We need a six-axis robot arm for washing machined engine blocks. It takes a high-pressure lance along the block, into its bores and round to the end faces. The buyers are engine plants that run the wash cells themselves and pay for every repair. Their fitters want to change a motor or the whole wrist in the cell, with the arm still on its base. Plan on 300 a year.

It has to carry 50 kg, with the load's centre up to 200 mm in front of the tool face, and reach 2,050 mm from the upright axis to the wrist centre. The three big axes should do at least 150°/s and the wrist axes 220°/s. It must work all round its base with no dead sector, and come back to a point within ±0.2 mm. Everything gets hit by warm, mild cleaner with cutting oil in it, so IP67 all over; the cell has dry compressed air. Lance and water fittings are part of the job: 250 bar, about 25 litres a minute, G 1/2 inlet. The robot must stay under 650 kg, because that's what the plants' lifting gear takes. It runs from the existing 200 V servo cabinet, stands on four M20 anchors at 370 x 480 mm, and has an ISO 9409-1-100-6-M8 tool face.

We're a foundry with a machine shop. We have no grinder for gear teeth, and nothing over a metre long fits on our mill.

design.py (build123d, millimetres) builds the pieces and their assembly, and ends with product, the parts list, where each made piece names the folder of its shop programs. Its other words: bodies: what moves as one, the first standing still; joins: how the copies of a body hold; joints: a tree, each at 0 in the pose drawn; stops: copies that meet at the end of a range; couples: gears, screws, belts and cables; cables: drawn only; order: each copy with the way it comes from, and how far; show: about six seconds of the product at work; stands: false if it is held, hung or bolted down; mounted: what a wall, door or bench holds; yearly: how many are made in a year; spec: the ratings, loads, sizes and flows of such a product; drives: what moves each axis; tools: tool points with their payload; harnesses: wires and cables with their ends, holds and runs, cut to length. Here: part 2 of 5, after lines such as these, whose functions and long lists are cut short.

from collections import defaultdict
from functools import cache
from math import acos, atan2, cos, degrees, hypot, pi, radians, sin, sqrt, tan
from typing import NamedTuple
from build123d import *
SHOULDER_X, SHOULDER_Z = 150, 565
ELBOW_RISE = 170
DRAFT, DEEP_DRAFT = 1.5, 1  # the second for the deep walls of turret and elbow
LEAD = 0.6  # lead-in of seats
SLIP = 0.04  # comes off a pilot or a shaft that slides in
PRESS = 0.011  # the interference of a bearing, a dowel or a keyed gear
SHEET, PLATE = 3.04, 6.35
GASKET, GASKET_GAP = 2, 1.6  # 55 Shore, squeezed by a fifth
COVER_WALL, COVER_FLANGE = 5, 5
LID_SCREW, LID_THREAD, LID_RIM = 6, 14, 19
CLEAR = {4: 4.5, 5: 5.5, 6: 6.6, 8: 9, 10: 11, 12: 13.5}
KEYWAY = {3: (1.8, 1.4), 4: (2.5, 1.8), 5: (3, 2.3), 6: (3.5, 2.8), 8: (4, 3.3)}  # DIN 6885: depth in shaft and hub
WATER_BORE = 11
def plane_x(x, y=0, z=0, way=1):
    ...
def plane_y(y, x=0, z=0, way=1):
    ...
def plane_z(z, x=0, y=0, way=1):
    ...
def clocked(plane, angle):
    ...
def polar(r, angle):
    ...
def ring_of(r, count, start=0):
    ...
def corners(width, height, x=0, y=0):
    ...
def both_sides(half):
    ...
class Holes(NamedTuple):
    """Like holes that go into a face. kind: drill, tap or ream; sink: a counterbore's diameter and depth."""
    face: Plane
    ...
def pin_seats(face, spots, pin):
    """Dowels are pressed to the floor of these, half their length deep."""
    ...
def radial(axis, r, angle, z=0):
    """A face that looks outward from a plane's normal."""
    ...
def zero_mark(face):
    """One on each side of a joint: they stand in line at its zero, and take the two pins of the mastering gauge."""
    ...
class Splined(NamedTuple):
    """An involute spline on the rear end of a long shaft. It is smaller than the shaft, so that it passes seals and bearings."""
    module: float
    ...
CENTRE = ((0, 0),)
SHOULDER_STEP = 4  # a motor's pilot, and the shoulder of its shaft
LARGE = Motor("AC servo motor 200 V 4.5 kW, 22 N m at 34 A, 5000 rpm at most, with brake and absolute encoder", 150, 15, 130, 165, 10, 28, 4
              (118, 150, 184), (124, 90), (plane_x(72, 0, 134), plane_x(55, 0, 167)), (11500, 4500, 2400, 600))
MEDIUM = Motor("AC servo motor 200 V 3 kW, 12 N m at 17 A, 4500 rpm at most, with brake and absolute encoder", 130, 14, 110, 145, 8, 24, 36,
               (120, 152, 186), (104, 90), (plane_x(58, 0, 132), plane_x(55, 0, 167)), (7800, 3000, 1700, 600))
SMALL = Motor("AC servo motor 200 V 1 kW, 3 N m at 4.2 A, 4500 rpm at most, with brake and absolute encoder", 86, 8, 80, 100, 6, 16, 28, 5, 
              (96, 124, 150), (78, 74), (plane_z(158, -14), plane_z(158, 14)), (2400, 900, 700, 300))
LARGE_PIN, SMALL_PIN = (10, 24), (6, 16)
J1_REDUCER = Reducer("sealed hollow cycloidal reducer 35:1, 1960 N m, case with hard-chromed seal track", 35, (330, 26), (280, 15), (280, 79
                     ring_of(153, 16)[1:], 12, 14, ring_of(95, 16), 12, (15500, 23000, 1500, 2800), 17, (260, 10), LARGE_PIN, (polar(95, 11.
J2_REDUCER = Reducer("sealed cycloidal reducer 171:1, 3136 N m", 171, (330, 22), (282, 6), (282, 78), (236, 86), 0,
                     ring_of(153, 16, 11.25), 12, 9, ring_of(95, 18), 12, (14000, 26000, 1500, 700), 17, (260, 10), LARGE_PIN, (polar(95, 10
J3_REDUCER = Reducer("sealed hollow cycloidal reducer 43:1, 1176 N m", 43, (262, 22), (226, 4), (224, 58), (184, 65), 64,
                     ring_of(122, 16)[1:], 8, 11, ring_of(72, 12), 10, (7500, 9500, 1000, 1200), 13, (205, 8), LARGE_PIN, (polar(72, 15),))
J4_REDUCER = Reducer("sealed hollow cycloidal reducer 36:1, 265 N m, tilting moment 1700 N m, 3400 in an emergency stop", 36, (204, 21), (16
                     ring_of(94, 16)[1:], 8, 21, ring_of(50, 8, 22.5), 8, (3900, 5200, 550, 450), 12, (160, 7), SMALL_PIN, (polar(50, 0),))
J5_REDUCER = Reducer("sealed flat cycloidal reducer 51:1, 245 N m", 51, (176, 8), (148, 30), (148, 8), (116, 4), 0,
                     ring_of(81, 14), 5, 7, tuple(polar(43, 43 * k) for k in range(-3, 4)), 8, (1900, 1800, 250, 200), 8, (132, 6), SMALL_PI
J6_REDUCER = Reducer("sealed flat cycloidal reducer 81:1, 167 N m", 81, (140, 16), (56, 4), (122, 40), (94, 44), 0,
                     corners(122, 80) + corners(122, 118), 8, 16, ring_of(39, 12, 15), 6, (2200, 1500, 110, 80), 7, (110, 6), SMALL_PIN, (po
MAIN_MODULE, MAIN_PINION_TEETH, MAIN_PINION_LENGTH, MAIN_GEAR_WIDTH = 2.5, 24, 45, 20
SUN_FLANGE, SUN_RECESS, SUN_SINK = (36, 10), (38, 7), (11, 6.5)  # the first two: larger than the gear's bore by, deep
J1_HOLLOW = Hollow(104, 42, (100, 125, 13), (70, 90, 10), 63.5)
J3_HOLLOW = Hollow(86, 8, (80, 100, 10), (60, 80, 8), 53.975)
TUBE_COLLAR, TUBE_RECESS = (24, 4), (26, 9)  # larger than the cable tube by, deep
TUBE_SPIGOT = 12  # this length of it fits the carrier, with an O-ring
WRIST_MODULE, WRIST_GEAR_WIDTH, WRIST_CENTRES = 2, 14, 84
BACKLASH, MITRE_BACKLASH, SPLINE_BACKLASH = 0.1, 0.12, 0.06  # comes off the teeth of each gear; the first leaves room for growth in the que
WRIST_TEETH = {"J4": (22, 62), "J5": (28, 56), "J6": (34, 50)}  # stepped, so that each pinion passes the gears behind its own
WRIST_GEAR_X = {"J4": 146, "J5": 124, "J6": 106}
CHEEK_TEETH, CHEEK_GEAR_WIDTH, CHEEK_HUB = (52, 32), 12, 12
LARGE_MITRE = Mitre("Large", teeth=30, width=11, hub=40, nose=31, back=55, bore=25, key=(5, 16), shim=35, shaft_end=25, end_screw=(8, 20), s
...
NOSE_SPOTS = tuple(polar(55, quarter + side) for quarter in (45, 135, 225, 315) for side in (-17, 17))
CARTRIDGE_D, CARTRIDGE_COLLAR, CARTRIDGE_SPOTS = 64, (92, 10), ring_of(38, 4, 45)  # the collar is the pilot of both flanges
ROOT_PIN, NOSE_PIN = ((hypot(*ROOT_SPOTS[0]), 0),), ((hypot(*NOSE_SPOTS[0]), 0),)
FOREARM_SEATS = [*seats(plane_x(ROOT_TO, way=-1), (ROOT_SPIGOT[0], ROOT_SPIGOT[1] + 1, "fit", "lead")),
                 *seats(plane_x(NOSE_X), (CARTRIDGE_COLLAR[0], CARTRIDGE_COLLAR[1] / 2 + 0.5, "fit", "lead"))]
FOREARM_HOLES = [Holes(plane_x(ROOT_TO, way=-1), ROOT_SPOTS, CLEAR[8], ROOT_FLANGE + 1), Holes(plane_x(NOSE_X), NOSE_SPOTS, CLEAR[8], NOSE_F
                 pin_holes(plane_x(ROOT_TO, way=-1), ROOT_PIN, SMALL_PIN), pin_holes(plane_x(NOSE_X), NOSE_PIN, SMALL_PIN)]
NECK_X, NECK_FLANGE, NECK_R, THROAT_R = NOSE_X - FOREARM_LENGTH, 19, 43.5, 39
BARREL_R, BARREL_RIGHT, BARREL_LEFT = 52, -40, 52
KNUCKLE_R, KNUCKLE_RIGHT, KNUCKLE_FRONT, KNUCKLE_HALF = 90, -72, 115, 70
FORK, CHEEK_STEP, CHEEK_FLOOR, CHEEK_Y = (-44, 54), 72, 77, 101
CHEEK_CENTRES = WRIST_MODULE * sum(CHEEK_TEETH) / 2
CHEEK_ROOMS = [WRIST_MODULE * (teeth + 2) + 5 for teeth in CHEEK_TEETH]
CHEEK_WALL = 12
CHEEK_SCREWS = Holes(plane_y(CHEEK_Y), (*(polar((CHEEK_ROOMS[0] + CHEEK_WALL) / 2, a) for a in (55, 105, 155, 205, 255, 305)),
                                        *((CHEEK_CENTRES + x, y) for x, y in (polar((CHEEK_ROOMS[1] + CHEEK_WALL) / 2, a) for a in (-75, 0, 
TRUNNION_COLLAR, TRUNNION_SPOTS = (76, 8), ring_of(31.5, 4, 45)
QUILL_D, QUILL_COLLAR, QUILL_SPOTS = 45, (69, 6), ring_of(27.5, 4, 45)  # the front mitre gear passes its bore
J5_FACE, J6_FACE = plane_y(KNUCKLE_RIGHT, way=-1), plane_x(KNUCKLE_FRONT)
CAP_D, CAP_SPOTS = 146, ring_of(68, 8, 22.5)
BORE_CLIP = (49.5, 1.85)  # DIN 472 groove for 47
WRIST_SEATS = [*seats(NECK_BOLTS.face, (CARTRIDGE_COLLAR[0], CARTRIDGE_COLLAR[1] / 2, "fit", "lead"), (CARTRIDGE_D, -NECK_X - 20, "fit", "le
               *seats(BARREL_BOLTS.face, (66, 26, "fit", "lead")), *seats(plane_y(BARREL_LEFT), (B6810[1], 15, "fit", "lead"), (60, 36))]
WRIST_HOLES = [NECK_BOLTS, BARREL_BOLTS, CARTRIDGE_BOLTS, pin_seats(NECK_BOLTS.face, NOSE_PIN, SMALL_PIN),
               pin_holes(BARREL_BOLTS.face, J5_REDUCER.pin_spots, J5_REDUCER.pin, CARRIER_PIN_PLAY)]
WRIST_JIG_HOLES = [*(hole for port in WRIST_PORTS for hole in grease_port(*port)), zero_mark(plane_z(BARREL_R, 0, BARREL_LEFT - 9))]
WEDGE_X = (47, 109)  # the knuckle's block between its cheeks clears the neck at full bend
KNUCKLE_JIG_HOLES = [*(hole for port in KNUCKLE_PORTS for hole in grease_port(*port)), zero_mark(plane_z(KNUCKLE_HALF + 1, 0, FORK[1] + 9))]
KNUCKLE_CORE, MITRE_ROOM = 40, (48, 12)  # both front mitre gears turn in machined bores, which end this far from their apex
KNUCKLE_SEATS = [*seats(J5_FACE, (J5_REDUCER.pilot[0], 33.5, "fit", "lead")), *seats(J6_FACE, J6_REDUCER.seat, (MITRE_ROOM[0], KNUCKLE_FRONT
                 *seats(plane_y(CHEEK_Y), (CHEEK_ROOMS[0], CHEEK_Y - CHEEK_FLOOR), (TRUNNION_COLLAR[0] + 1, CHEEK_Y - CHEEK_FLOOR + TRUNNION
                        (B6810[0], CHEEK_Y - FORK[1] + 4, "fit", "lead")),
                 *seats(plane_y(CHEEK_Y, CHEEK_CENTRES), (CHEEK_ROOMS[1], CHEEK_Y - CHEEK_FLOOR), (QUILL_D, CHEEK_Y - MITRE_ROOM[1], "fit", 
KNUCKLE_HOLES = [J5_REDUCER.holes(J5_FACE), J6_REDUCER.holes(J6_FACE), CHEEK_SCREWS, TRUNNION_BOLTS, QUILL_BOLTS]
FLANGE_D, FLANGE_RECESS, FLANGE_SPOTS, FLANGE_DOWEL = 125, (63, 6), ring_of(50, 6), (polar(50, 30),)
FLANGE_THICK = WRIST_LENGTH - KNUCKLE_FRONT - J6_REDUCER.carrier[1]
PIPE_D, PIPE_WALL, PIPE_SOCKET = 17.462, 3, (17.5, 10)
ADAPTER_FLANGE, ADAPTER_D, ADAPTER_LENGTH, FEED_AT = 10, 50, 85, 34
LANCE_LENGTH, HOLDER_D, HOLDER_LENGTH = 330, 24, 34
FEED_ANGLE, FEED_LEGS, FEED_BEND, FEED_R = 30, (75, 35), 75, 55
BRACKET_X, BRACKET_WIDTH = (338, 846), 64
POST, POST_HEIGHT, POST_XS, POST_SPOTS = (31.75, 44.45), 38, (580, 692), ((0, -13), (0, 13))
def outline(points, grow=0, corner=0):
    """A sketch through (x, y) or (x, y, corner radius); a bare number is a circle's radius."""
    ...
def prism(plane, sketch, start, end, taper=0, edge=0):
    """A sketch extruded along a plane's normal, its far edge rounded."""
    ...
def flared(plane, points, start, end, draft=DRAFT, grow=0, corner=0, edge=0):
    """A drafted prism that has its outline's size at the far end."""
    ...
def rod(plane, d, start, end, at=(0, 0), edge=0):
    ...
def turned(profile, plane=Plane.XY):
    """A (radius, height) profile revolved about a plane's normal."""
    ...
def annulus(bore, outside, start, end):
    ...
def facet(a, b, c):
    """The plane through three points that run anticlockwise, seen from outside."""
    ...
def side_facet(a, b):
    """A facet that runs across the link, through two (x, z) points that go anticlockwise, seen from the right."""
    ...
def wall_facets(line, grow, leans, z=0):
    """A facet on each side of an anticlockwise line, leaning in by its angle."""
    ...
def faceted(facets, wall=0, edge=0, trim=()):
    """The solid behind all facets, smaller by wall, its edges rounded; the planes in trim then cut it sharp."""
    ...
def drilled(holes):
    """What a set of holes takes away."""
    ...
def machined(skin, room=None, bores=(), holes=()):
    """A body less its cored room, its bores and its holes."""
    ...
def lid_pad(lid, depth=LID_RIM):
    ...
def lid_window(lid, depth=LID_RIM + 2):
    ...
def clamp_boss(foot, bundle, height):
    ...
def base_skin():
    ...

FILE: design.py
@cache
def base_room():
    with BuildPart() as part:
        add(prism(Plane.XY, outline(BASE_ROOM, corner=14), BASE_FLOOR, BASE_CEILING, edge=8))
        add(prism(Plane.XY, outline(corners(90, 260, -237), corner=14), 100, HUMP_HEIGHT - HUMP_ROOF, edge=8))
        add(turned(((0, 100), (150, 100), (150, BASE_CEILING - 2), (116, BASE_PAD_Z, 20), (0, BASE_PAD_Z))))
        add(annulus(200, 392, 0, 32), mode=Mode.SUBTRACT)  # ledge of the floor plate
        for lid in (CONNECTOR_LID, FLOOR_LID, *HAND_LIDS):
            add(lid_window(lid, 30))
        rib = both_sides(((BASE_REAR + 6, -STOP_RIB / 2), (-GUTTER_R, -STOP_RIB / 2)))  # it ties the post's seat to the deck
        add(prism(plane_z(STOP_BOSS.origin.Z, way=-1), outline(rib, corner=20), 0, STOP_POST_SEAT + 9, edge=8), mode=Mode.SUBTRACT)
        add(clamp_boss(BASE_CLAMP, TRUNK, 90), mode=Mode.SUBTRACT)
        gutter = COLLAR_FLOOR - DRAIN_D / 2
        add(turned(((0, COLLAR_FLOOR), (GUTTER_R, COLLAR_FLOOR), (GUTTER_R + 0.5, gutter, 2), (COLLAR_BORE_R - 0.5, gutter, 2),
                    (COLLAR_BORE_R + 1, COLLAR_TOP + 8), (0, COLLAR_TOP + 8))))
    return part.part


def make_base():
    return machined(base_skin(), base_room(), BASE_SEATS + STOP_SEATS, [*BASE_HOLES, EARTH_HOLE, *BASE_JIG_HOLES])


def tub_facets():
    """The turret's motor space: its walls run from the slanted rim back to the shoulder disc, and widen by the draft."""
    rim, walls = SHOULDER_LID.face, []
    for side in wall_facets(SHOULDER_LINE, SHOULDER_LID.land, [0] * len(SHOULDER_LINE)):
        edge = Plane(rim.location * side.location)
        lower = side.z_dir.Y < -0.3  # here the rim stands proud, to take its screws
        along, draw = rim.z_dir.cross(edge.z_dir), Vector(0, -1, 0)
        draw -= along.cross(draw).normalized() * tan(radians(DEEP_DRAFT))
        walls += [Plane(edge.origin - rim.z_dir * LID_RIM * lower, z_dir=along.cross(draw))] + lower * [edge]
    return [*walls, J2_FACE, facet((-110, DISC_LEFT, 0), (-260, -135, 0), (-110, DISC_LEFT, 1))]


@cache
def motor_boss(seat):
    return built(rod(seat, MOTOR_PAD_D, -26, 0), rod(seat, 96, -75, -20))


def turret_drum():
    """Turntable, gear drum, shoulder disc and the bosses of both motors."""
    top = TURRET_Z + J1_HOLLOW.wall
    with BuildPart() as part:
        add(turned(((0, TURRET_Z), (TABLE_R, TURRET_Z), (TABLE_R, 282, 5), (DRUM_R, 299, 8), (DRUM_R, DECK_Z - 2, 10), (82, DECK_Z, 8), (68, top, 8), (0, top))))
        add(motor_boss(J1_MOTOR_SEAT))
        split(bisect_by=SHOULDER_LID.face, keep=Keep.BOTTOM)
        add(prism(DISC_FACE, outline(DISC_R), DISC_RIGHT - DISC_LEFT, 0, DRAFT, 4))
        add(prism(J2_MOTOR_SEAT, outline(corners(LARGE.face, LARGE.face), corner=24), -10, 0))
    return part.part


@cache
def turret_skin():
    width, middle = CHANNEL_X[1] - CHANNEL_X[0], sum(CHANNEL_X) / 2
    with BuildPart() as part:
        add(flared(plane_y(0), corners(width, CHANNEL_TOP - 280, middle, -(CHANNEL_TOP + 280) / 2), -45, CHANNEL_END, DEEP_DRAFT, corner=6))
        add(prism(DUCT_BOLTS.face, outline(DUCT_LAND, corner=DUCT_CORNER), -2 * GASKET_GAP, 0))
        add(prism(Plane.YZ.rotated((0, 0, DEEP_DRAFT)), outline(((-45, 290), (70, 290), (70, 335, 20), (-45, 398))), 45, 160, edge=5))  # buttress under the shoulder
        add(rod(J2_FACE, 2 * DISC_R - 5, -20, 200), mode=Mode.SUBTRACT)
        add(turret_drum())
        add(faceted(tub_facets(), edge=5, trim=[SHOULDER_LID.face]))
        add(lid_pad(CHANNEL_LID, 12))
        post = flared(Plane(REAR_BUFFER.location * plane_x(0).location), corners(LARGE_BUFFER[0] + 4, 180, 0, -80), -42, LARGE_BUFFER[0] / 2 + 1, corner=6, edge=3)
        add(built(post, less=[rod(REAR_BUFFER, 200, 0, 20)]))
        x, y, _ = J1_MOTOR_SEAT.origin
        add(flared(plane_y(y, x, 310, -1), corners(94, 52), -50, 0, corner=2))  # web from the drum to the boss of the pinion
        add(rod(FRONT_BUFFER, LARGE_BUFFER[0] + 6, -36, 0, edge=2))
        add(prism(Plane.XY, outline(corners(80, 116, DOG_X + 2), corner=16), TURRET_Z, 289, edge=3))
        for x, y in DOG_PINS.spots:
            add(prism(plane_z(0, DOG_X + x, y), outline(27), TURRET_Z, DOG_PAD_TOP, DRAFT, 3))
        add(prism(MARK_PAD, outline(corners(70, 28, -14), corner=4), -12, 0, DRAFT))
        add(flared(TABLE_PAD, corners(30, 56, 0, 13), -10, 0, corner=14, edge=1.5))
        for spot in DISC_BOSSES:
            add(rod(DISC_FACE, 26, -5, 5, spot, 3))
        add(prism(DISC_FACE, outline(corners(24, 140, DISC_PAD[0][0]), corner=6), -5, 5, edge=2))
    return part.part


@cache
def turret_room():
    rear, front = CHANNEL_X[0] + CHANNEL_WALL, CHANNEL_X[1] - CHANNEL_WALL
    with BuildPart() as part:
        add(faceted(tub_facets(), TURRET_WALL, trim=[SHOULDER_LID.face.offset(-LID_RIM), J2_FACE.offset(-TUB_BACK)]))
        add(lid_window(SHOULDER_LID, LID_RIM))
        channel = ((rear, -80), (85, -80), (front + 6, -40, 20), (front, 0), (front, CHANNEL_END + 8), (rear, CHANNEL_END + 8))
        add(prism(Plane.XY, outline(channel), DECK_Z + 3, CHANNEL_TOP - 15, edge=5))
        add(prism(plane_z(DUCT_LINTEL[1], 0, DUCT_LINTEL[0] + 25), outline(corners(200, 50)), 0, 30), mode=Mode.SUBTRACT)
        add(lid_window(CHANNEL_LID, 28))
        add(prism(Plane.YZ, outline(((-70, DECK_Z + 3), (8, DECK_Z + 3, 3), (8, 356, 3), (-45, 385), (-70, 385))), 30, 148))  # hollow of the buttress
        add(turret_drum(), mode=Mode.SUBTRACT)
        add(clamp_boss(CHANNEL_CLAMP, BUNDLE, 30), mode=Mode.SUBTRACT)
        add(clamp_boss(TUB_CLAMP, BUNDLE, 30), mode=Mode.SUBTRACT)
        add(rod(J1_MOTOR_SEAT, PINION_ROOM[0], -PINION_ROOM[1], 1))
    return part.part


def make_turret():
    return machined(turret_skin(), turret_room(), TURRET_SEATS, TURRET_HOLES + TURRET_JIG_HOLES)


def arm_shank(wall=0):
    """A box section with round corners; its broad sides fall away from the parting by the draft."""
    fall = tan(radians(DRAFT))
    with BuildPart() as part:
        for z, rear, front, right, left in ARM_ROWS:
            x0, x1, y0, y1, r = rear + wall, front - wall, right + wall, left - wall, ARM_CORNER - wall
            with BuildSketch(Plane.XY.offset(z)):
                add(outline(((x0, y0 - x0 * fall, r), (0, y0), (x1, y0 + x1 * fall, r), (x1, y1 - x1 * fall, r), (0, y1), (x0, y1 + x0 * fall, r))))
        loft()
    return part.part


@cache
def lower_arm_skin():
    with BuildPart() as part:
        add(arm_shank())
        add(turned(HUB_PROFILE, clocked(HUB, 90)))
        add(turned(HEAD_PROFILE, clocked(HEAD_AXIS, -90)))
        lug = ((LUG_X[0], LUG_Y, 5), (LUG_X[1], LUG_Y, 5), (LUG_X[1], 35, 20), (85, 80), (LUG_X[0], 80))
        add(prism(Plane.XY, outline(lug), *LUG_Z, edge=4))
        add(prism(Plane.XY, outline(corners(50, 56, 83, 26), corner=6), 100, LUG_Z[0] + 2))  # the lug's root
        add(prism(Plane.XY, outline(LUG_STEP, corner=4), LUG_Z[0] - 16, LUG_Z[0] + 1))
        for pad in ARM_STRIKERS:
            add(prism(pad, outline(corners(SMALL_BUFFER[0] + 1, SMALL_BUFFER[0] + 1), corner=6), 0, 45))
        add(lid_pad(ARM_LID, 30))
    return part.part


@cache
def lower_arm_room():
    hub_web, head_web = HUB_SEAT_Y + ARM_WEB, HEAD_SEAT_Y + ARM_WEB
    with BuildPart() as part:
        add(arm_shank(ARM_WALL))
        add(rod(HUB, 316, -20, hub_web, edge=12), mode=Mode.SUBTRACT)
        add(rod(HEAD_AXIS, 252, 50, head_web, edge=12), mode=Mode.SUBTRACT)
        add(turned(((0, hub_web), (138, hub_web, 4), (108, 112), (108, 140), (0, 140)), clocked(HUB, 90)))
        add(turned(((0, head_web), (113, head_web, 5), (106, 160, 10), (86, 180), (86, 208), (0, 208)), clocked(HEAD_AXIS, -90)))
        for lid in (HUB_LID, HEAD_LID):
            add(turned(((lid.line - 8, -LID_RIM), (lid.line + 9, -LID_RIM), (lid.line + 9, 0), (lid.line - 8, 0)), lid.face), mode=Mode.SUBTRACT)
        add(lid_pad(ARM_LID), mode=Mode.SUBTRACT)
        add(lid_window(ARM_LID, 45))
        add(clamp_boss(ARM_CLAMP, BUNDLE, 25), mode=Mode.SUBTRACT)
        add(rod(HUB, J2_REDUCER.body[0] + 10, -19, HUB_SEAT_Y - ARM_PILOT, edge=4))
        add(rod(HEAD_AXIS, J3_REDUCER.body[0] + 8, 57, HEAD_SEAT_Y - ARM_PILOT, edge=3))
    return part.part


def make_lower_arm():
    return machined(lower_arm_skin(), lower_arm_room(), ARM_SEATS + HUB_PLATE_SEATS, ARM_HOLES + ARM_JIG_HOLES)


def gearbox_facets():
    (y0, z0), (y1, z1) = GEARBOX_CHAMFER
    return [plane_z(15, way=-1), side_facet(*SIDE_BOX[:2]), side_facet(*SIDE_BOX[1:3]),
            plane_y(GEARBOX_RIGHT, way=-1), plane_y(GEARBOX_LEFT), facet((0, y0, z0), (1, y0, z0), (0, y1, z1))]


def j3_drum():
    inner = ELBOW_LEFT - J3_HOLLOW.wall
    return turned(((0, inner), (54, inner, 4), (66, 0, 4), (122, 0, 6), (J3_RING_R - 0.5, 18, 6), (J3_RING_R, ELBOW_LEFT), (0, ELBOW_LEFT)), clocked(plane_y(0), 180))


@cache
def elbow_housing_skin():
    with BuildPart() as part:
        add(faceted([*gearbox_facets(), plane_x(GEARBOX_FRONT)], edge=6, trim=[RIM]))
        for wall in gearbox_facets()[:3]:  # beyond the J3 face, floor and rear are drafted to the left
            split(bisect_by=Plane((wall.origin.X, 0, wall.origin.Z), z_dir=wall.z_dir + Vector(0, tan(radians(DEEP_DRAFT)), 0)), keep=Keep.BOTTOM)
        add(flared(Plane.XZ, SIDE_BOX, -ELBOW_LEFT, -ELBOW_RIGHT, DEEP_DRAFT, corner=8))
        add(built(flared(Plane.XZ, FRONT_BOX, -ELBOW_LEFT, 196, DEEP_DRAFT, corner=3), less=[rod(SOCKET_LID.face, 1000, -3.5, 9)]))
        add(prism(Plane.XY, outline(RIM_GUSSET), 100, 200))
        add(turned(((0, 110), (8, 110), (15, 205), (0, 205)), plane_z(0, *RIM_BOSS)))
        split(bisect_by=RIM, keep=Keep.BOTTOM)
        (x0, x1), (y0, y1), lug_z = BUFFER_LUG
        relief = prism(plane_y(GEARBOX_LEFT - 1), outline(corners(2 * x0, 1000)), 0, 50)  # the lower arm passes here while the buffer gives
        foot, inside = BOSS_R + (J4_X - GEARBOX_FRONT) * tan(radians(DEEP_DRAFT)), GEARBOX_FRONT - 8
        boss = ((0, inside), (foot + BOSS_BLEND + 1, inside), (foot + BOSS_BLEND + 1, GEARBOX_FRONT - 0.5), (foot, GEARBOX_FRONT - 0.5, BOSS_BLEND), (BOSS_R, J4_X), (0, J4_X))
        add(built(turned(boss, plane_x(0, 0, ELBOW_RISE)), less=[relief]))
        for axis, seat in WRIST_MOTOR_SEATS.items():  # blisters over the pinions
            d, depth = WRIST_PINION_ROOMS[axis]
            add(flared(plane_x(*seat.origin), d / 2 + 8, 20, depth + 9, edge=8))
        add(prism(Plane.XY, outline(((x0, y0), (x1, y0), (x1, y1), (x0, y1)), corner=3), *lug_z))
        add(turned(((0, 0), (J3_RING_R + 3, 0), (J3_RING_R + 5, 100), (0, 100)), J3_FACE), mode=Mode.SUBTRACT)  # room for the head of the lower arm
        add(j3_drum())
        add(prism(Plane.XZ, outline(DRUM_BLEND), -ELBOW_LEFT, 0, DEEP_DRAFT))
        for x in DRUM_RIB_XS:
            add(prism(Plane.YZ, outline(DRUM_RIB), x - 9, x + 9) & flared(plane_y(0, x, -100, -1), corners(8, 80), -25, 51))
        add(lid_pad(SOCKET_LID))
        for pad in PADS:
            add(flared(pad, corners(116, 38), -8, 0, 2 * DRAFT, corner=8, edge=3))
    return part.part


@cache
def elbow_housing_room():
    with BuildPart() as part:
        add(faceted([*gearbox_facets(), plane_x(BULKHEAD_X + ELBOW_WALL)], ELBOW_WALL, 4, [RIM]))
        add(flared(Plane.XZ, SIDE_BOX, ELBOW_WALL - ELBOW_LEFT, -ELBOW_RIGHT - LID_RIM, DEEP_DRAFT, -ELBOW_WALL, 14))
        add(prism(Plane.XZ, outline(corners(100, 100, 54, -10), corner=5), -10, 180))
        split(bisect_by=RIM.offset(-LID_RIM), keep=Keep.BOTTOM)
        add(built(lid_window(TOP_LID, 32), less=[rod(plane_x(BULKHEAD_X), 1000, 0, 100)]))  # the bulkhead rises to the rim, and keeps the grease from the motors
        for lid in (SIDE_LID, SOCKET_LID):
            add(lid_window(lid))
        add(j3_drum(), mode=Mode.SUBTRACT)
        add(rod(J3_FACE, 2 * (J3_RING_R + 3 + ELBOW_WALL), -ELBOW_WALL - 1, 100), mode=Mode.SUBTRACT)
        add(motor_boss(J3_MOTOR_SEAT), mode=Mode.SUBTRACT)
        for seat in WRIST_MOTOR_SEATS.values():
            add(prism(seat, outline(corners(SMALL.face + 4, SMALL.face + 4), corner=18), -8, 0), mode=Mode.SUBTRACT)
        add(prism(ELBOW_CLAMP, outline(corners(96, 24, 38), corner=5), -18, 0), mode=Mode.SUBTRACT)  # post of the cable clamp
        for seat, (d, depth) in ((J3_MOTOR_SEAT, PINION_ROOM), *zip(WRIST_MOTOR_SEATS.values(), WRIST_PINION_ROOMS.values())):
            add(rod(seat, d, -depth, 1))
    return part.part


def make_elbow_housing():
    return machined(elbow_housing_skin(), elbow_housing_room(), ELBOW_SEATS, ELBOW_HOLES + ELBOW_JIG_HOLES)


@cache
def forearm_skin():
    root, nose = ROOT_TO + ROOT_FLANGE, NOSE_X - NOSE_FLANGE
    with BuildPart() as part:
        add(turned(((0, ROOT_TO), (ROOT_D / 2, ROOT_TO), (ROOT_D / 2, root, 1.5), (FOREARM_R, root, 3), (FOREARM_R, TAPER[0], 40), (FOREARM_NECK_R, TAPER[1], 40),
                    (FOREARM_NECK_R, nose, 1.5), (FOREARM_R, nose, 1.5), (FOREARM_R, NOSE_X), (0, NOSE_X)), plane_x(0)))
        for angle in range(0, 360, 90):  # ribs between the wrist screws
            add(prism(clocked(plane_x(0), angle), outline(((30, -10), (61, -5, 3), (61, 5, 3), (30, 10))), TAPER[0] - 10, nose + 2))
        for spot in FOREARM_BOSSES.spots:
            add(turned(((0, -25), (16, -25), (12, 0), (0, 0)), Plane(FOREARM_BOSSES.face.location * Pos(*spot))))
    return part.part


@cache
def forearm_room():
    wide, narrow = FOREARM_R - FOREARM_WALL, FOREARM_NECK_R - FOREARM_WALL - 2
    return turned(((0, ROOT_TO - 8), (wide - 2, ROOT_TO - 8), (wide - 2, ROOT_TO + 20), (wide, ROOT_TO + 40), (wide, TAPER[0] - 3, 30), (narrow, TAPER[1], 30),
                   (narrow, NOSE_X + 8), (0, NOSE_X + 8)), plane_x(0))


def make_forearm():
    return machined(forearm_skin(), forearm_room(), FOREARM_SEATS, FOREARM_HOLES)


@cache
def wrist_housing_skin():
    back = NECK_X + NECK_FLANGE
    with BuildPart() as part:
        add(turned(((0, NECK_X), (FOREARM_R, NECK_X), (FOREARM_R, back, 4), (NECK_R, back, 6), (NECK_R, -108, 20), (THROAT_R, -88, 20), (THROAT_R, 0), (0, 0)), clocked(plane_x(0), 90)))
        add(rod(plane_y(0), 2 * BARREL_R, BARREL_RIGHT, BARREL_LEFT))
        add(prism(Plane.XY, outline(both_sides(((back - 2, -61), (-86, -36)))), -11, 11))  # side ribs
    return part.part


@cache
def wrist_housing_room():
    return rod(plane_y(0), 70, -20, 24, edge=4)


def make_wrist_housing():
    return machined(wrist_housing_skin(), wrist_housing_room(), WRIST_SEATS, WRIST_HOLES + WRIST_JIG_HOLES)


def knuckle_side(r):
    """A disc about J5 that runs out to the front face."""
    touch = degrees(atan2(KNUCKLE_HALF, KNUCKLE_FRONT) + acos(r / hypot(KNUCKLE_FRONT, KNUCKLE_HALF)))
    with BuildSketch() as sketch:
        with BuildLine():
            Polyline(polar(r, -touch), (KNUCKLE_FRONT, -KNUCKLE_HALF), (KNUCKLE_FRONT, KNUCKLE_HALF), polar(r, touch))
            ThreePointArc(polar(r, touch), (-r, 0), polar(r, -touch))
        make_face()
    return sketch.sketch


def cheek_outline(grow=0):
    large, small = (d / 2 + CHEEK_WALL + grow for d in CHEEK_ROOMS)
    touch = degrees(acos((large - small) / CHEEK_CENTRES))
    (x0, y0), (x1, y1) = polar(large, touch), polar(small, touch)
    with BuildSketch() as sketch:
        with BuildLine():
            ThreePointArc((x0, y0), (-large, 0), (x0, -y0))
            Line((x0, -y0), (CHEEK_CENTRES + x1, -y1))
            ThreePointArc((CHEEK_CENTRES + x1, -y1), (CHEEK_CENTRES + small, 0), (CHEEK_CENTRES + x1, y1))
            Line((CHEEK_CENTRES + x1, y1), (x0, y0))
        make_face()
    return sketch.sketch


def ridged(solid, *faces):
    """A solid whose upright faces fall away by the draft from the parting at z = 0."""
    with BuildPart() as part:
        add(solid)
        for face in faces:
            for side in (-1, 1):
                split(bisect_by=Plane(face.origin, z_dir=face.z_dir + Vector(0, 0, side * tan(radians(DRAFT)))), keep=Keep.BOTTOM)
    return part.part


@cache
def knuckle_skin():
    wedge = outline(((WEDGE_X[0], 0), *both_sides(((WEDGE_X[1], -KNUCKLE_HALF), (KNUCKLE_FRONT, -KNUCKLE_HALF)))))
    gear_case, ahead = prism(plane_y(0), cheek_outline(), CHEEK_STEP - 3, CHEEK_Y), rod(J6_FACE, 300, 0, 50)
    with BuildPart() as part:
        add(ridged(prism(plane_y(0), wedge, FORK[0] - 3, FORK[1] + 3), plane_x(BARREL_R + 2.5, way=-1)))
        add(ridged(prism(plane_y(0), knuckle_side(KNUCKLE_R), KNUCKLE_RIGHT, 0), plane_y(FORK[0])))
        add(ridged(prism(plane_y(0), knuckle_side(KNUCKLE_HALF + 1), 0, CHEEK_Y), plane_y(FORK[1], way=-1), plane_y(CHEEK_STEP)))
        add(gear_case - ahead)
        add(ridged(gear_case & ahead, plane_y(CHEEK_STEP, way=-1)))
    return part.part


@cache
def knuckle_room():
    with BuildSketch() as sketch:
        with Locations((CHEEK_CENTRES + 20, 0)):
            SlotCenterToCenter(40, KNUCKLE_CORE)
    with BuildPart() as part:
        add(prism(plane_y(0), sketch.sketch, -KNUCKLE_CORE / 2, 28))
        split(bisect_by=J6_FACE.offset(-8), keep=Keep.BOTTOM)
    return part.part

def make_knuckle():
    return machined(knuckle_skin(), knuckle_room(), KNUCKLE_SEATS, KNUCKLE_HOLES + KNUCKLE_JIG_HOLES)


# ================================================================ cast covers, their joint face on z = 0
def cover_holes(lid):
    return Holes(plane_z(0, way=-1), tuple((x, -y) for x, y in lid.screws), CLEAR[LID_SCREW], COVER_FLANGE + 1)


def cover_skin(lid, hoods, edge):
    with BuildPart() as part:
        add(prism(Plane.XY, outline(lid.line, lid.land), 0, COVER_FLANGE, 2 * DRAFT))
        for facets in hoods:
            add(faceted(facets, edge=edge, trim=[plane_z(1, way=-1)]))
    return part.part


def cover_room(hoods, edge):
    with BuildPart() as part:
        for facets in hoods:
            add(faceted(facets, COVER_WALL, max(edge - COVER_WALL, 2.5), [plane_z(-4, way=-1)]))
    return part.part


def shoulder_cover_shape():
    hood = [*wall_facets(SHOULDER_LINE, -9.5, SHOULDER_COVER_LEANS, COVER_FLANGE),
            *(facet(*points) for points in (SHOULDER_COVER_FACE, SHOULDER_COVER_CREASE, SHOULDER_COVER_CHAMFER))]
    return cover_skin(SHOULDER_LID, [hood], 7), cover_room([hood], 7)


def elbow_cover_shape():
    seat = RIM.offset(GASKET_GAP).location.inverse()
    top, chamfer, rear, wing, corner = (Plane(seat * plane.location) for plane in (
        side_facet(*HOOD_TOP), side_facet(*HOOD_CHAMFER), side_facet(*HOOD_REAR), facet(*HOOD_WING), facet(*HOOD_CORNER)))
    outer, slant, right, nose, _, left, _ = wall_facets(TOP_LINE, -7.5, (DRAFT, DRAFT, 7, 7, 0, DRAFT, 0), COVER_FLANGE)
    hoods = [[top, chamfer, rear, corner, right, nose, left], [rear, wing, outer, slant, chamfer.offset(-2), plane_y(-85)]]
    return cover_skin(TOP_LID, hoods, 4), cover_room(hoods, 4)


def duct_cover_shape():
    hood = [*wall_facets(DUCT_LINE, -7, [DUCT_LEAN] * len(DUCT_LINE), COVER_FLANGE), plane_z(DUCT_HEIGHT)]
    return cover_skin(DUCT_LID, [hood], 12), cover_room([hood], 12)


def make_shoulder_cover():
    return machined(*shoulder_cover_shape(), holes=[cover_holes(SHOULDER_LID)])


def make_elbow_cover():
    return machined(*elbow_cover_shape(), holes=[cover_holes(TOP_LID)])


def make_duct_cover():
    return machined(*duct_cover_shape(), holes=[cover_holes(DUCT_LID)])


# ================================================================ plates, strips and gaskets
def plate(shape, thickness, spots, d=CLEAR[LID_SCREW], cutouts=()):
    with BuildPart() as part:
        with BuildSketch():
            add(shape)
            for cutout in cutouts:
                add(cutout, mode=Mode.SUBTRACT)
            with Locations(*spots):
                Circle(d / 2, mode=Mode.SUBTRACT)
        extrude(amount=thickness)
    return part.part


def circles(d, spots, at=(0, 0)):
    with BuildSketch() as sketch:
        with Locations(*[(x + at[0], y + at[1]) for x, y in spots]):
            Circle(d / 2)
    return sketch.sketch


def lid_plate(lid, cutouts=(), thickness=SHEET):
    return plate(outline(lid.line, lid.land), thickness, lid.screws, cutouts=cutouts)


def lid_gasket(lid):
    return plate(outline(lid.line, lid.land - 0.5), GASKET, lid.screws, cutouts=[outline(lid.line, 0.5 - lid.land)])


def lid_strip(lid, width, x0, x1):
    """The length of a cover's clamping frame that lies between x0 and x1."""
    with BuildSketch() as band:
        add(outline(lid.line, width / 2))
        add(outline(lid.line, -width / 2), mode=Mode.SUBTRACT)
        with Locations(((x0 + x1) / 2, 0)):
            Rectangle(x1 - x0 - 1, 2000, mode=Mode.INTERSECT)
    return plate(band.sketch, SHEET, lid.screws)


def arc_strip(r, width, spots, d):
    """A curved strip under a row of screws."""
    first, last = (degrees(atan2(y, x)) for x, y in (spots[0], spots[-1]))
    with BuildSketch() as band:
        with BuildLine(mode=Mode.PRIVATE) as middle:
            CenterArc((0, 0), r, first - 3, last - first + 6)
        SlotArc(middle.edge(), width)
    return plate(band.sketch, SHEET, spots, d)


def socket_cutout(size, at=(0, 0), grow=0):
    return outline(corners(size - 17 + 2 * grow, 36 + 2 * grow, *at), corner=2)


def socket_screws(size):
    return corners(size, 32)


def sheet_threads(thickness, spots, d, *places):
    return Holes(plane_z(thickness), tuple((x + u, y + v) for u, v in places or CENTRE for x, y in spots), d, thickness + 2, "tap")


CONNECTOR_PLATE_HOLES = [*(sheet_threads(PLATE, socket_screws(size), 4, at) for size, at in BASE_SOCKETS), sheet_threads(PLATE, BATTERY_SCREWS, 4, BATTERY_AT),
                         Holes(plane_z(PLATE), (PURGE_AT,), 10, PLATE + 2, "tap", fine=1)]
SOCKET_PLATE_HOLES = [sheet_threads(PLATE, [tuple((TOOL_SOCKET_AT * Pos(*spot)).position)[:2] for spot in socket_screws(SMALL_SOCKET)], 4),
                      Holes(plane_z(PLATE), (VENT_AT,), 10, PLATE + 2, "tap", fine=1)]
STANDOFF_SPOT = tuple(DUCT_LID.face.to_local_coords(DUCT_CLAMP.from_local_coords(clamp_screw(DUCT_CLAMP, BUNDLE).spots[0])))[:2]
DUCT_PLATE_HOLES = [sheet_threads(PLATE, (*DUCT_LID.screws, STANDOFF_SPOT), 6)]
CHEEK_PLATE_HOLES = [Holes(plane_z(PLATE), ((0, 35), (CHEEK_CENTRES, -20)), 10, PLATE + 2, "tap", fine=1)]
HOSE_BRACKET_HOLES = [sheet_threads(PLATE, POST_SPOTS, 6, *((x, 0) for x in POST_XS))]
DOG_HOLES = [Holes(plane_z(DOG_THICK), CENTRE, 12, DOG_THICK + 1, "ream")]
FAR = 900  # beyond any cover


def make_side_plate():
    return lid_plate(SIDE_LID)


def make_side_gasket():
    return lid_gasket(SIDE_LID)


def make_side_strip_rear():
    return lid_strip(SIDE_LID, 15, -FAR, -108)


def make_side_strip_front():
    return lid_strip(SIDE_LID, 15, -108, FAR)


def make_shoulder_gasket():
    return lid_gasket(SHOULDER_LID)


def make_shoulder_strip_rear():
    return lid_strip(SHOULDER_LID, 17, -FAR, 55)


def make_shoulder_strip_front():
    return lid_strip(SHOULDER_LID, 17, 55, FAR)


def make_elbow_gasket():
    return lid_gasket(TOP_LID)


def make_elbow_strip_rear():
    return lid_strip(TOP_LID, 14, -FAR, 225)


def make_elbow_strip_front():
    return lid_strip(TOP_LID, 14, 225, FAR)


def make_short_strip():
    return plate(outline(corners(SHORT_STRIP_PITCH + 18, 17), corner=4), SHEET, STRIP_SPOTS)


def make_disc_strip():
    return arc_strip(hypot(*DISC_BOSSES[0]), 15, DISC_BOSSES, CLEAR[6])


def make_root_washer():
    return arc_strip(hypot(*ROOT_SPOTS[0]), 17, ROOT_SPOTS[:6], CLEAR[8])


def make_wrist_washer():
    return arc_strip(hypot(*NOSE_SPOTS[0]), 15, NOSE_SPOTS[:2], CLEAR[8])


def make_channel_plate():
    return lid_plate(CHANNEL_LID)


def make_channel_gasket():
    return lid_gasket(CHANNEL_LID)


def duct_plate_blank():
    window, eye = outline(corners(84, 46, sum(CHANNEL_X) / 2, -370), corner=12), circles(SLEEVE_D - 4, CENTRE, (SHOULDER_X, -SHOULDER_Z))
    return plate(outline(DUCT_LINE, DUCT_LID.land), PLATE, DUCT_BOLTS.spots, CLEAR[8], [window, eye])


def make_duct_plate():
    return machined(duct_plate_blank(), bores=DUCT_SEATS, holes=[*DUCT_PLATE_HOLES, DUCT_PIN_HOLES])


def make_duct_foot_gasket():
    with BuildPart() as part:
        with BuildSketch():
            add(outline(DUCT_LAND, 8.5, DUCT_CORNER))
            add(outline(DUCT_LAND, 0.8, DUCT_CORNER), mode=Mode.SUBTRACT)
        extrude(amount=GASKET)
    return part.part


def make_duct_gasket():
    return lid_gasket(DUCT_LID)


def make_head_plate():
    return lid_plate(HEAD_LID)


def make_head_gasket():
    return lid_gasket(HEAD_LID)


def make_arm_plate():
    return lid_plate(ARM_LID)


def make_arm_gasket():
    return lid_gasket(ARM_LID)


def make_socket_plate():
    return machined(lid_plate(SOCKET_LID, [TOOL_SOCKET_AT * socket_cutout(SMALL_SOCKET)], PLATE), holes=SOCKET_PLATE_HOLES)


def make_socket_gasket():
    return lid_gasket(SOCKET_LID)


def make_connector_plate():
    cutouts = [socket_cutout(*socket) for socket in BASE_SOCKETS] + [outline(corners(BATTERY_BOX[0] + 1, BATTERY_BOX[1] + 1, *BATTERY_AT), corner=10)]
    return machined(lid_plate(CONNECTOR_LID, cutouts, PLATE), holes=CONNECTOR_PLATE_HOLES)


def make_connector_gasket():
    return lid_gasket(CONNECTOR_LID)


def make_hand_plate():
    return lid_plate(HAND_LIDS[0], thickness=PLATE)


def make_hand_gasket():
    return lid_gasket(HAND_LIDS[0])


def make_floor_plate():
    return lid_plate(FLOOR_LID)


def make_floor_gasket():
    return lid_gasket(FLOOR_LID)


def make_cheek_plate():
    return machined(plate(cheek_outline(), PLATE, CHEEK_SCREWS.spots, CLEAR[5]), holes=CHEEK_PLATE_HOLES)


def make_cheek_gasket():
    return plate(cheek_outline(), GASKET, CHEEK_SCREWS.spots, CLEAR[5], [cheek_outline(-CHEEK_WALL - 5)])


def make_stop_dog():
    """It swings to either side, so that J1 can pass 180 degrees before it stops."""
    with BuildSketch() as sketch:
        Circle(DOG_WIDTH / 2 + 3)
        with Locations((DOG_LENGTH / 2, 0)):
            SlotCenterToCenter(DOG_LENGTH, DOG_WIDTH)
    return machined(prism(Plane.XY, sketch.sketch, 0, DOG_THICK), holes=DOG_HOLES)


def make_hose_bracket():
    shape = outline(corners(BRACKET_X[1] - BRACKET_X[0], BRACKET_WIDTH, sum(BRACKET_X) / 2), corner=8)
    return machined(plate(shape, PLATE, FOREARM_BOSSES.spots, CLEAR[8]), holes=HOSE_BRACKET_HOLES)


# ================================================================ turned pieces and gears
class Turned(NamedTuple):
    """A piece off the lathe: outside and bore as (radius, z) from the bottom up."""
    outside: list
    bore: list = []
    holes: list = []
    teeth: tuple = ()  # module, count, from z, to z
    keyway: tuple = ()  # width, the bore that it lies in
    ground: tuple = ()  # diameters that are ground after hardening
    grooves: tuple = ()  # each: diameter, from z, to z
    spline: Splined = None  # broached through the bore
    jig_holes: list = []
    ground_floors: tuple = ()  # heights of the steps in the bore that are ground too


def steps(start, *runs, inside=False, ends=(LEAD, LEAD)):
    """Runs of (diameter, up to z) from start, with a chamfer at both ends."""
    points, way = [], 1 if inside else -1
    for d, end in runs:
        points += [(d / 2, start), (d / 2, end)]
        start = end
    (r0, z0), (r1, z1) = points[0], points[-1]
    return [(r0 + way * ends[0], z0), (r0, z0 + ends[0]), *points[1:-1], (r1, z1 - ends[1]), (r1 + way * ends[1], z1)]


def bore_steps(start, *runs, ends=(LEAD, LEAD)):
    return steps(start, *runs, inside=True, ends=ends)


def half_tooth(module, count, r, backlash=BACKLASH):
    """Half the angle of a 20 degree involute tooth at radius r."""
    pitch_r = module * count / 2
    base_r = pitch_r * cos(radians(20))
    roll, pitch_roll = acos(min(base_r / r, 1)), radians(20)
    return degrees((pi * module / 2 - backlash) / 2 / pitch_r + tan(pitch_roll) - pitch_roll - tan(roll) + roll)


def gear_outline(module, count):
    tip, root = module * (count / 2 + 1), module * (count / 2 - 1.25)
    foot = max(root, module * count / 2 * cos(radians(20)))
    flank = [(r, half_tooth(module, count, r)) for r in (foot, (foot + tip) / 2, tip)]
    with BuildSketch() as sketch:
        with BuildLine(mode=Mode.PRIVATE) as tooth:
            for side in (-1, 1):
                ThreePointArc(*[polar(r, side * angle) for r, angle in flank])
                if foot > root:
                    Line(polar(root, side * flank[0][1]), polar(foot, side * flank[0][1]))
            Line(polar(tip, -flank[2][1]), polar(tip, flank[2][1]))
            Line(polar(root, flank[0][1]), polar(root, 360 / count - flank[0][1]))
        make_face([edge.rotate(Axis.Z, 360 * k / count) for k in range(count) for edge in tooth.edges()])
    return sketch.sketch


def spline_flank(spline, low, high, backlash):
    return [(r, half_tooth(spline.module, spline.count, r, backlash)) for r in (low + (high - low) * k / 3 for k in range(4))]


def spline_bore(spline):
    """The outline that the broach leaves in a hub."""
    flank = spline_flank(spline, spline.hub_bore / 2 - 0.1, spline.d / 2 + 0.15, 0)
    return [polar(r, 360 * k / spline.count + side * angle) for k in range(spline.count) for side in (-1, 1) for r, angle in flank[::-side]]


def spline_gaps(spline):
    """What the hob takes from a shaft."""
    root = spline.module * (spline.count / 2 - 1.25)
    flank = spline_flank(spline, root, spline.d / 2 + 0.1, SPLINE_BACKLASH)
    section = outline([polar(r, side * (180 / spline.count - angle)) for side in (-1, 1) for r, angle in flank[::-side]])
    gap = prism(Plane.XY, section, spline.start - 1, spline.end + 1).solid()
    return [gap.rotate(Axis.Z, 360 * (k + 0.5) / spline.count) for k in range(spline.count)]


def hub_keyway(width, bore):
    top = bore / 2 + KEYWAY[width][1]
    return prism(Plane.XY, outline(corners(top, width, top / 2)), -300, 300)


def shaft_key(width, d, middle, length, under=0):
    """A round-ended key in a shaft along z, on its +x side."""
    with BuildPart() as part:
        with BuildSketch(plane_x(d / 2 - KEYWAY[width][0], 0, middle)):
            SlotOverall(length, width - under, rotation=90)
        extrude(amount=sum(KEYWAY[width]) - 0.3)
    return part.part


def lathe_piece(piece):
    inner = piece.bore[::-1] or [(0, piece.outside[-1][1]), (0, piece.outside[0][1])]
    with BuildPart() as part:
        if piece.teeth:
            module, count, start, end = piece.teeth
            rim = module * (count / 2 - 1.5)
            add(turned(list(dict.fromkeys((min(r, rim), z) for r, z in piece.outside)) + inner))
            with BuildSketch(Plane.XY.offset(start)):
                add(gear_outline(module, count))
                Circle(rim - 1, mode=Mode.SUBTRACT)
            extrude(amount=end - start)
        else:
            add(turned(piece.outside + inner))
        if piece.keyway:
            add(hub_keyway(*piece.keyway), mode=Mode.SUBTRACT)
        if piece.spline:
            add(prism(Plane.XY, outline(spline_bore(piece.spline)), piece.bore[0][1], piece.bore[-1][1]), mode=Mode.SUBTRACT)
        for d, start, end in piece.grooves:
            add(annulus(d, d + 6, start, end), mode=Mode.SUBTRACT)
        for pattern in piece.holes + piece.jig_holes:
            add(drilled(pattern), mode=Mode.SUBTRACT)
    return part.part


def tip_d(module, count):
    return module * (count + 2)


def pinion(motor, module, count, length, width):
    """It sits against the shoulder of a motor's shaft, drawn up by an end screw and washer in its counterbore."""
    end, seat = -SHOULDER_STEP - length, -motor.shaft_length - 1
    return Turned(steps(end, (tip_d(module, count), end + width), (motor.shaft + 16, -SHOULDER_STEP), ends=(0.1, LEAD)),
                  bore_steps(end, (motor.shaft + 9, seat), (motor.shaft, -SHOULDER_STEP)),
                  teeth=(module, count, end, end + width), keyway=(motor.key, motor.shaft), ground=(motor.shaft,))


def wrist_pinion(axis):
    return pinion(SMALL, WRIST_MODULE, WRIST_TEETH[axis][0], WRIST_GEAR_X[axis] + WRIST_GEAR_WIDTH + 1 - WRIST_MOTOR_X - SHOULDER_STEP, WRIST_GEAR_WIDTH + 2)


def centre_gear(hollow):
    """Its bore centres it on the reducer's sleeve, and the floor of its recess lies on the sleeve's flange."""
    back, front, floor, d = -hollow.gear_top - MAIN_GEAR_WIDTH, -hollow.gear_top, -hollow.gear_top - SUN_RECESS[1], hollow.bearing[0]
    return Turned(steps(-hollow.bearing_top, (d + 10, back), (tip_d(MAIN_MODULE, hollow.teeth), front), ends=(LEAD, 0.1)),
                  bore_steps(-hollow.bearing_top, (d, floor), (d + SUN_RECESS[0], front)),
                  [Holes(plane_z(back, way=-1), hollow.gear_threads.spots, CLEAR[6], floor - back + 1, sink=SUN_SINK)],
                  teeth=(MAIN_MODULE, hollow.teeth, back, front), ground=(d,), ground_floors=(floor,))


def wrist_teeth(axis):
    return WRIST_MODULE, WRIST_TEETH[axis][1], 0, WRIST_GEAR_WIDTH


def wrist_rim(axis):
    return tip_d(WRIST_MODULE, WRIST_TEETH[axis][1]), WRIST_GEAR_WIDTH


def cheek_gear(count):
    end = CHEEK_HUB + CHEEK_GEAR_WIDTH
    return Turned(steps(0, (19, CHEEK_HUB), (tip_d(WRIST_MODULE, count), end), ends=(LEAD, 0.1)), bore_steps(0, (B6001[0], end), ends=(0.3, 0.3)),
                  teeth=(WRIST_MODULE, count, CHEEK_HUB, end), keyway=(CHEEK_KEY[0], B6001[0]), ground=(B6001[0],))


SPIGOT_CORD = 1.5


def spigot_groove(bore, middle, cord=SPIGOT_CORD):
    """For an O-ring that is squeezed by a fifth against the bore."""
    return round(bore - 1.6 * cord, 1), middle - 0.7 * cord, middle + 0.7 * cord


def tube_threads(reducer):
    return Holes(plane_z(reducer.carrier[1]), ring_of(reducer.hollow / 2 + 5, 4, 45), 4, 8, "tap")


def cable_tube(hollow, reducer):
    """It is screwed to the carrier by its collar, and sealed in the carrier's bore."""
    d, face = hollow.seal[0], reducer.carrier[1]
    end = face + TUBE_COLLAR[1]
    outside = steps(-hollow.wall, (d, face - TUBE_SPIGOT), (reducer.hollow - SLIP, face), (d + TUBE_COLLAR[0], end), ends=(1, LEAD))
    outside[2] = d / 2, face - TUBE_SPIGOT - 5  # lead-in of the spigot
    return Turned(outside, bore_steps(-hollow.wall, (hollow.tube_bore, end), ends=(1.2, 2)), grooves=[spigot_groove(reducer.hollow, face - TUBE_SPIGOT + 4)],
                  jig_holes=[Holes(plane_z(end), tube_threads(reducer).spots, CLEAR[4], TUBE_COLLAR[1] + 1)])


def cross_bore(end):
    return bore_steps(CROSS_BEARINGS[0], (B6001[1], CROSS_BEARINGS[0] + B6001[2]), (24, CROSS_BEARINGS[1]), (B6001[1], end))


def spline_mouth(spline, axis, d):
    """A hub's bore from its spline up a cone that leads the shaft in."""
    end = spline.end - WRIST_GEAR_X[axis] - 2
    return [(spline.hub_bore / 2, end), (d / 2, end + (d - spline.hub_bore) / 2)]


ROOT_SEAT = J4_X + J4_REDUCER.carrier[1] - ROOT_FROM
ROOT_END = ROOT_TO - ROOT_FROM + ROOT_SPIGOT[1]
ROOT_CLIP = ROOT_END - 5
CARTRIDGE_LENGTH = -LARGE_MITRE.back - NECK_X + CARTRIDGE_COLLAR[1] / 2
MAIN_PINION = pinion(MEDIUM, MAIN_MODULE, MAIN_PINION_TEETH, MAIN_PINION_LENGTH, MAIN_GEAR_WIDTH + 2)
J1_GEAR, J3_GEAR = centre_gear(J1_HOLLOW), centre_gear(J3_HOLLOW)
J4_PINION, J5_PINION, J6_PINION = map(wrist_pinion, WRIST_TEETH)
J4_GEAR = Turned(steps(0, wrist_rim("J4"), (58, 36), ends=(0.1, LEAD)), bore_steps(0, (B6807[1], 14), (43, 16), (J4_SUN, 36)),
                 teeth=wrist_teeth("J4"), keyway=(J4_SUN_KEY[0], J4_SUN), ground=(B6807[1], J4_SUN))
J5_GEAR = Turned(steps(0, wrist_rim("J5"), (38, 29), (B6807[0] + PRESS, 36), ends=(0.1, LEAD)),
                 [*bore_steps(0, (B6804[1], 7), (28, 12), (TUBE_SPLINE.hub_bore, 36))[:-2], *spline_mouth(TUBE_SPLINE, "J5", 27), (13.5, 36)],
                 teeth=wrist_teeth("J5"), spline=TUBE_SPLINE, ground=(B6807[0] + PRESS, B6804[1]))
J6_GEAR = Turned(steps(-10, (B6804[0] + PRESS, -3), (23, 0), wrist_rim("J6"), (23, 18), (B6804[0] + PRESS, 25)),
                 [*bore_steps(-10, (ROD_SPLINE.hub_bore, 25))[:-2], *spline_mouth(ROD_SPLINE, "J6", 14), (7, 25)],
                 teeth=wrist_teeth("J6"), spline=ROD_SPLINE, ground=(B6804[0] + PRESS,))
CHEEK_WHEEL, CHEEK_PINION = map(cheek_gear, CHEEK_TEETH)
J1_CABLE_TUBE, J3_CABLE_TUBE = cable_tube(J1_HOLLOW, J1_REDUCER), cable_tube(J3_HOLLOW, J3_REDUCER)
ROOT_RING = Turned(steps(0, (ROOT_D, ROOT_TO - ROOT_FROM), (ROOT_SPIGOT[0] - 2.5 * SLIP, ROOT_END)),
                   bore_steps(0, (J4_REDUCER.carrier[0], ROOT_SEAT), (TUBE_SEAL[1], ROOT_SEAT + TUBE_SEAL[2]), (35, ROOT_CLIP - B6005[2]), (B6005[1] - PRESS, ROOT_END)),
                   [Holes(plane_z(ROOT_END), J4_REDUCER.out_spots, CLEAR[8], ROOT_END - 2, sink=(14, 10)), Holes(plane_z(ROOT_TO - ROOT_FROM), ROOT_SPOTS, 8, 19, "tap"),
                    pin_seats(plane_z(ROOT_TO - ROOT_FROM), ROOT_PIN, SMALL_PIN)],
                   grooves=[spigot_groove(ROOT_SPIGOT[0], ROOT_END - ROOT_SPIGOT[1] / 2)],
                   jig_holes=[J4_REDUCER.link_pins(plane_z(ROOT_SEAT, way=-1)), zero_mark(plane_y(ROOT_D / 2, 0, 9))])
CARTRIDGE = Turned(steps(0, (CARTRIDGE_COLLAR[0] - SLIP, CARTRIDGE_COLLAR[1]), (CARTRIDGE_D - SLIP, CARTRIDGE_LENGTH)),
                   bore_steps(0, (TUBE_SEAL[1], TUBE_SEAL[2]), (35, CARTRIDGE_LENGTH - 2 * B6005[2]), (B6005[1] - PRESS, CARTRIDGE_LENGTH)),
                   [Holes(plane_z(0, way=-1), CARTRIDGE_SPOTS, CLEAR[4], CARTRIDGE_COLLAR[1] + 1, sink=(7.5, 4.5))],
                   grooves=[spigot_groove(CARTRIDGE_COLLAR[0], k * CARTRIDGE_COLLAR[1] / 4) for k in (1, 3)])
TRUNNION = Turned(steps(CROSS_BEARINGS[0], (B6810[0], CHEEK_FLOOR - TRUNNION_COLLAR[1]), (TRUNNION_COLLAR[0], CHEEK_FLOOR), ends=(1.5, LEAD)),
                  cross_bore(CHEEK_FLOOR), [Holes(plane_z(CHEEK_FLOOR), TRUNNION_SPOTS, CLEAR[5], TRUNNION_COLLAR[1] + 1, sink=(9.5, 5))],
                  ground=(B6810[0], B6001[1]), grooves=[spigot_groove(B6810[0], FORK[1] + 5)])  # hard stainless: the J5 seal runs on it, in the wash water
QUILL_TOP = CHEEK_FLOOR + QUILL_COLLAR[1]
QUILL = Turned(steps(CROSS_BEARINGS[0], (QUILL_D - SLIP / 2, CHEEK_FLOOR), (QUILL_COLLAR[0], QUILL_TOP), ends=(1, LEAD)),
               cross_bore(QUILL_TOP), [Holes(plane_z(QUILL_TOP), QUILL_SPOTS, CLEAR[5], QUILL_COLLAR[1] + 1, sink=(9.5, 4))])
CROSS_SEAT = B6001[0] + 0.01  # m5
CROSS_STEP = CROSS_BEARINGS[0] + 0.3  # it lies inside the bearing, so that the end screw clamps gear, shim and inner ring
CROSS_SHAFT_BLANK = Turned(steps(CROSS_SHAFT[0], (SMALL_MITRE.bore, CROSS_STEP), (CROSS_SEAT, CROSS_BEARINGS[0] + B6001[2]), (15, CROSS_BEARINGS[1]),
                                 (CROSS_SEAT, CROSS_SHAFT[1]), ends=(0.3, 0.3)),
                           ground=(SMALL_MITRE.bore, CROSS_SEAT), jig_holes=[SMALL_MITRE.end_thread(plane_z(CROSS_SHAFT[0], way=-1))])
SHAFT_CLIP = (11.5, 1.1)  # DIN 471 groove for 12
SLEEVE_PRESS = 0.08
CABLE_SLEEVE = Turned([(HUB_SEAL[0] / 2 - 1.2, -SLEEVE_LENGTH), (HUB_SEAL[0] / 2, 3 - SLEEVE_LENGTH), (HUB_SEAL[0] / 2, -PLATE - 2),
                       *steps(-PLATE, (SLEEVE_D + SLEEVE_PRESS, 0), (SLEEVE_D + 5, 3), ends=(0, LEAD))[1:]],
                      bore_steps(-SLEEVE_LENGTH, (SLEEVE_BORE, 3), ends=(2, 3)), grooves=[spigot_groove(SLEEVE_D, -PLATE / 2)])
HUB_PLATE = Turned(steps(-HUB_SPIGOT[1], (HUB_SPIGOT[0] - 2 * SLIP, 0), (2 * (HUB_LID.line + HUB_LID.land), HUB_FLANGE), HUB_BOSS),
                   bore_steps(-HUB_SPIGOT[1], (HUB_SPIGOT[0] - 14, 0), (HUB_SEAL[0] + 4, HUB_BOSS[1] - HUB_SEAL[2]), (HUB_SEAL[1], HUB_BOSS[1])),
                   grooves=[spigot_groove(HUB_SPIGOT[0], -HUB_SPIGOT[1] / 2, HUB_CORD)], jig_holes=[Holes(plane_z(HUB_FLANGE), HUB_LID.screws, CLEAR[LID_SCREW], HUB_FLANGE + 1)])
STOP_POST = Turned(steps(0, (STOP_POST_D - SLIP, STOP_POST_LENGTH), ends=(1, 1)))
STEADY_D = DRIVE_TUBE[1] - 0.275
STEADY_BUSH = Turned(steps(-10, (STEADY_D, 10), ends=(0.3, 0.3)), bore_steps(-10, (DRIVE_ROD[0] + SLIP, 10), ends=(1, 1)),
                     grooves=[spigot_groove(DRIVE_TUBE[1], z, STEADY_CORD) for z in (-5, 5)],
                     jig_holes=[Holes(radial(Plane.XY, STEADY_D / 2, angle), CENTRE, STEADY_PIN[0] + 0.3, 3) for angle in STEADY_PIN_ANGLES])
WRIST_CAP = Turned([*steps(-3, (J5_REDUCER.carrier[0] + 2 - SLIP, 0), (CAP_D, 3)), (62, 3), (57, 7), (14, 10), (12, 12)], [(55, -3), (55, 1), (4.5, 1), (4.5, 10), (9, 10), (9, 12)],
                   [Holes(plane_z(3), CAP_SPOTS, CLEAR[4], 4), Holes(plane_z(10), CENTRE, 10, 11, "tap", fine=1)])
TOOL_FLANGE = Turned(steps(-2.5, (FLANGE_D, FLANGE_THICK)), bore_steps(-2.5, (J6_REDUCER.carrier[0], 0), (30, FLANGE_THICK - FLANGE_RECESS[1]), (FLANGE_RECESS[0], FLANGE_THICK)),
                     [Holes(plane_z(FLANGE_THICK), J6_REDUCER.out_spots, CLEAR[6], FLANGE_THICK + 1, sink=(11, 7)),
                      Holes(plane_z(FLANGE_THICK), FLANGE_SPOTS, 8, FLANGE_THICK + 5, "tap"), Holes(plane_z(FLANGE_THICK), FLANGE_DOWEL, 8, 10, "ream")],
                     jig_holes=[J6_REDUCER.link_pins(plane_z(0, way=-1)), zero_mark(radial(Plane.XY, FLANGE_D / 2, 90 - FEED_ANGLE, 6))])
FEED_PORT = plane_y(ADAPTER_D / 2, 0, FEED_AT)
LANCE_ADAPTER = Turned(steps(1 - FLANGE_RECESS[1], (FLANGE_RECESS[0] - SLIP, 0), (FLANGE_D - 5, ADAPTER_FLANGE), (ADAPTER_D, ADAPTER_LENGTH)), [],
                       [Holes(plane_z(ADAPTER_FLANGE), FLANGE_SPOTS, CLEAR[8], ADAPTER_FLANGE + 1), Holes(plane_z(ADAPTER_FLANGE), FLANGE_DOWEL, 8.1, ADAPTER_FLANGE + 1, "ream"),
                        Holes(plane_z(ADAPTER_LENGTH), CENTRE, WATER_BORE, ADAPTER_LENGTH - FEED_AT + 7, sink=PIPE_SOCKET),
                        Holes(FEED_PORT, CENTRE, WATER_BORE - 1, ADAPTER_D / 2, sink=PIPE_SOCKET)])
NOZZLE_HOLDER = Turned(steps(0, (HOLDER_D, HOLDER_LENGTH), ends=(LEAD, 4)), [(PIPE_SOCKET[0] / 2, 0), (PIPE_SOCKET[0] / 2, PIPE_SOCKET[1]), (4.5, PIPE_SOCKET[1]), (4.5, HOLDER_LENGTH)],
                       [Holes(plane_z(HOLDER_LENGTH), CENTRE, 10, 10, "tap", fine=1)])


def make_main_pinion():
    return lathe_piece(MAIN_PINION)


def make_j1_gear():
    return lathe_piece(J1_GEAR)


def make_j3_gear():
    return lathe_piece(J3_GEAR)


def make_j4_gear():
    return lathe_piece(J4_GEAR)


def make_j5_gear():
    return lathe_piece(J5_GEAR)


def make_j6_gear():
    return lathe_piece(J6_GEAR)


def make_j4_pinion():
    return lathe_piece(J4_PINION)


def make_j5_pinion():
    return lathe_piece(J5_PINION)


def make_j6_pinion():
    return lathe_piece(J6_PINION)


def make_cheek_wheel():
    return lathe_piece(CHEEK_WHEEL)


def make_cheek_pinion():
    return lathe_piece(CHEEK_PINION)


def make_j1_cable_tube():
    return lathe_piece(J1_CABLE_TUBE)


def make_j3_cable_tube():
    return lathe_piece(J3_CABLE_TUBE)


def make_root_ring():
    return built(lathe_piece(ROOT_RING), less=[rod(Plane.XY, BORE_CLIP[0], ROOT_CLIP, ROOT_CLIP + BORE_CLIP[1])])


def make_cartridge():
    return lathe_piece(CARTRIDGE)


def make_trunnion():
    return lathe_piece(TRUNNION)


def make_quill():
    return lathe_piece(QUILL)


def make_hub_plate():
    return lathe_piece(HUB_PLATE)


def make_stop_post():
    return lathe_piece(STOP_POST)


def make_steady_bush():
    return lathe_piece(STEADY_BUSH)


def make_cable_sleeve():
    return lathe_piece(CABLE_SLEEVE)


def make_wrist_cap():
    return lathe_piece(WRIST_CAP)


def make_tool_flange():
    return lathe_piece(TOOL_FLANGE)


def make_lance_adapter():
    return lathe_piece(LANCE_ADAPTER)


def make_nozzle_holder():
    return lathe_piece(NOZZLE_HOLDER)


def keyed_shaft(blank, *keyways):
    with BuildPart() as part:
        add(blank)
        for d, (width, length), middle in keyways:
            add(shaft_key(width, d, middle, length), mode=Mode.SUBTRACT)
    return part.part


def make_cross_shaft():
    with BuildPart() as part:
        add(keyed_shaft(lathe_piece(CROSS_SHAFT_BLANK), *CROSS_KEYWAYS))
        add(annulus(SHAFT_CLIP[0], 20, CROSS_CLIP_Y, CROSS_CLIP_Y + SHAFT_CLIP[1]), mode=Mode.SUBTRACT)
    return part.part
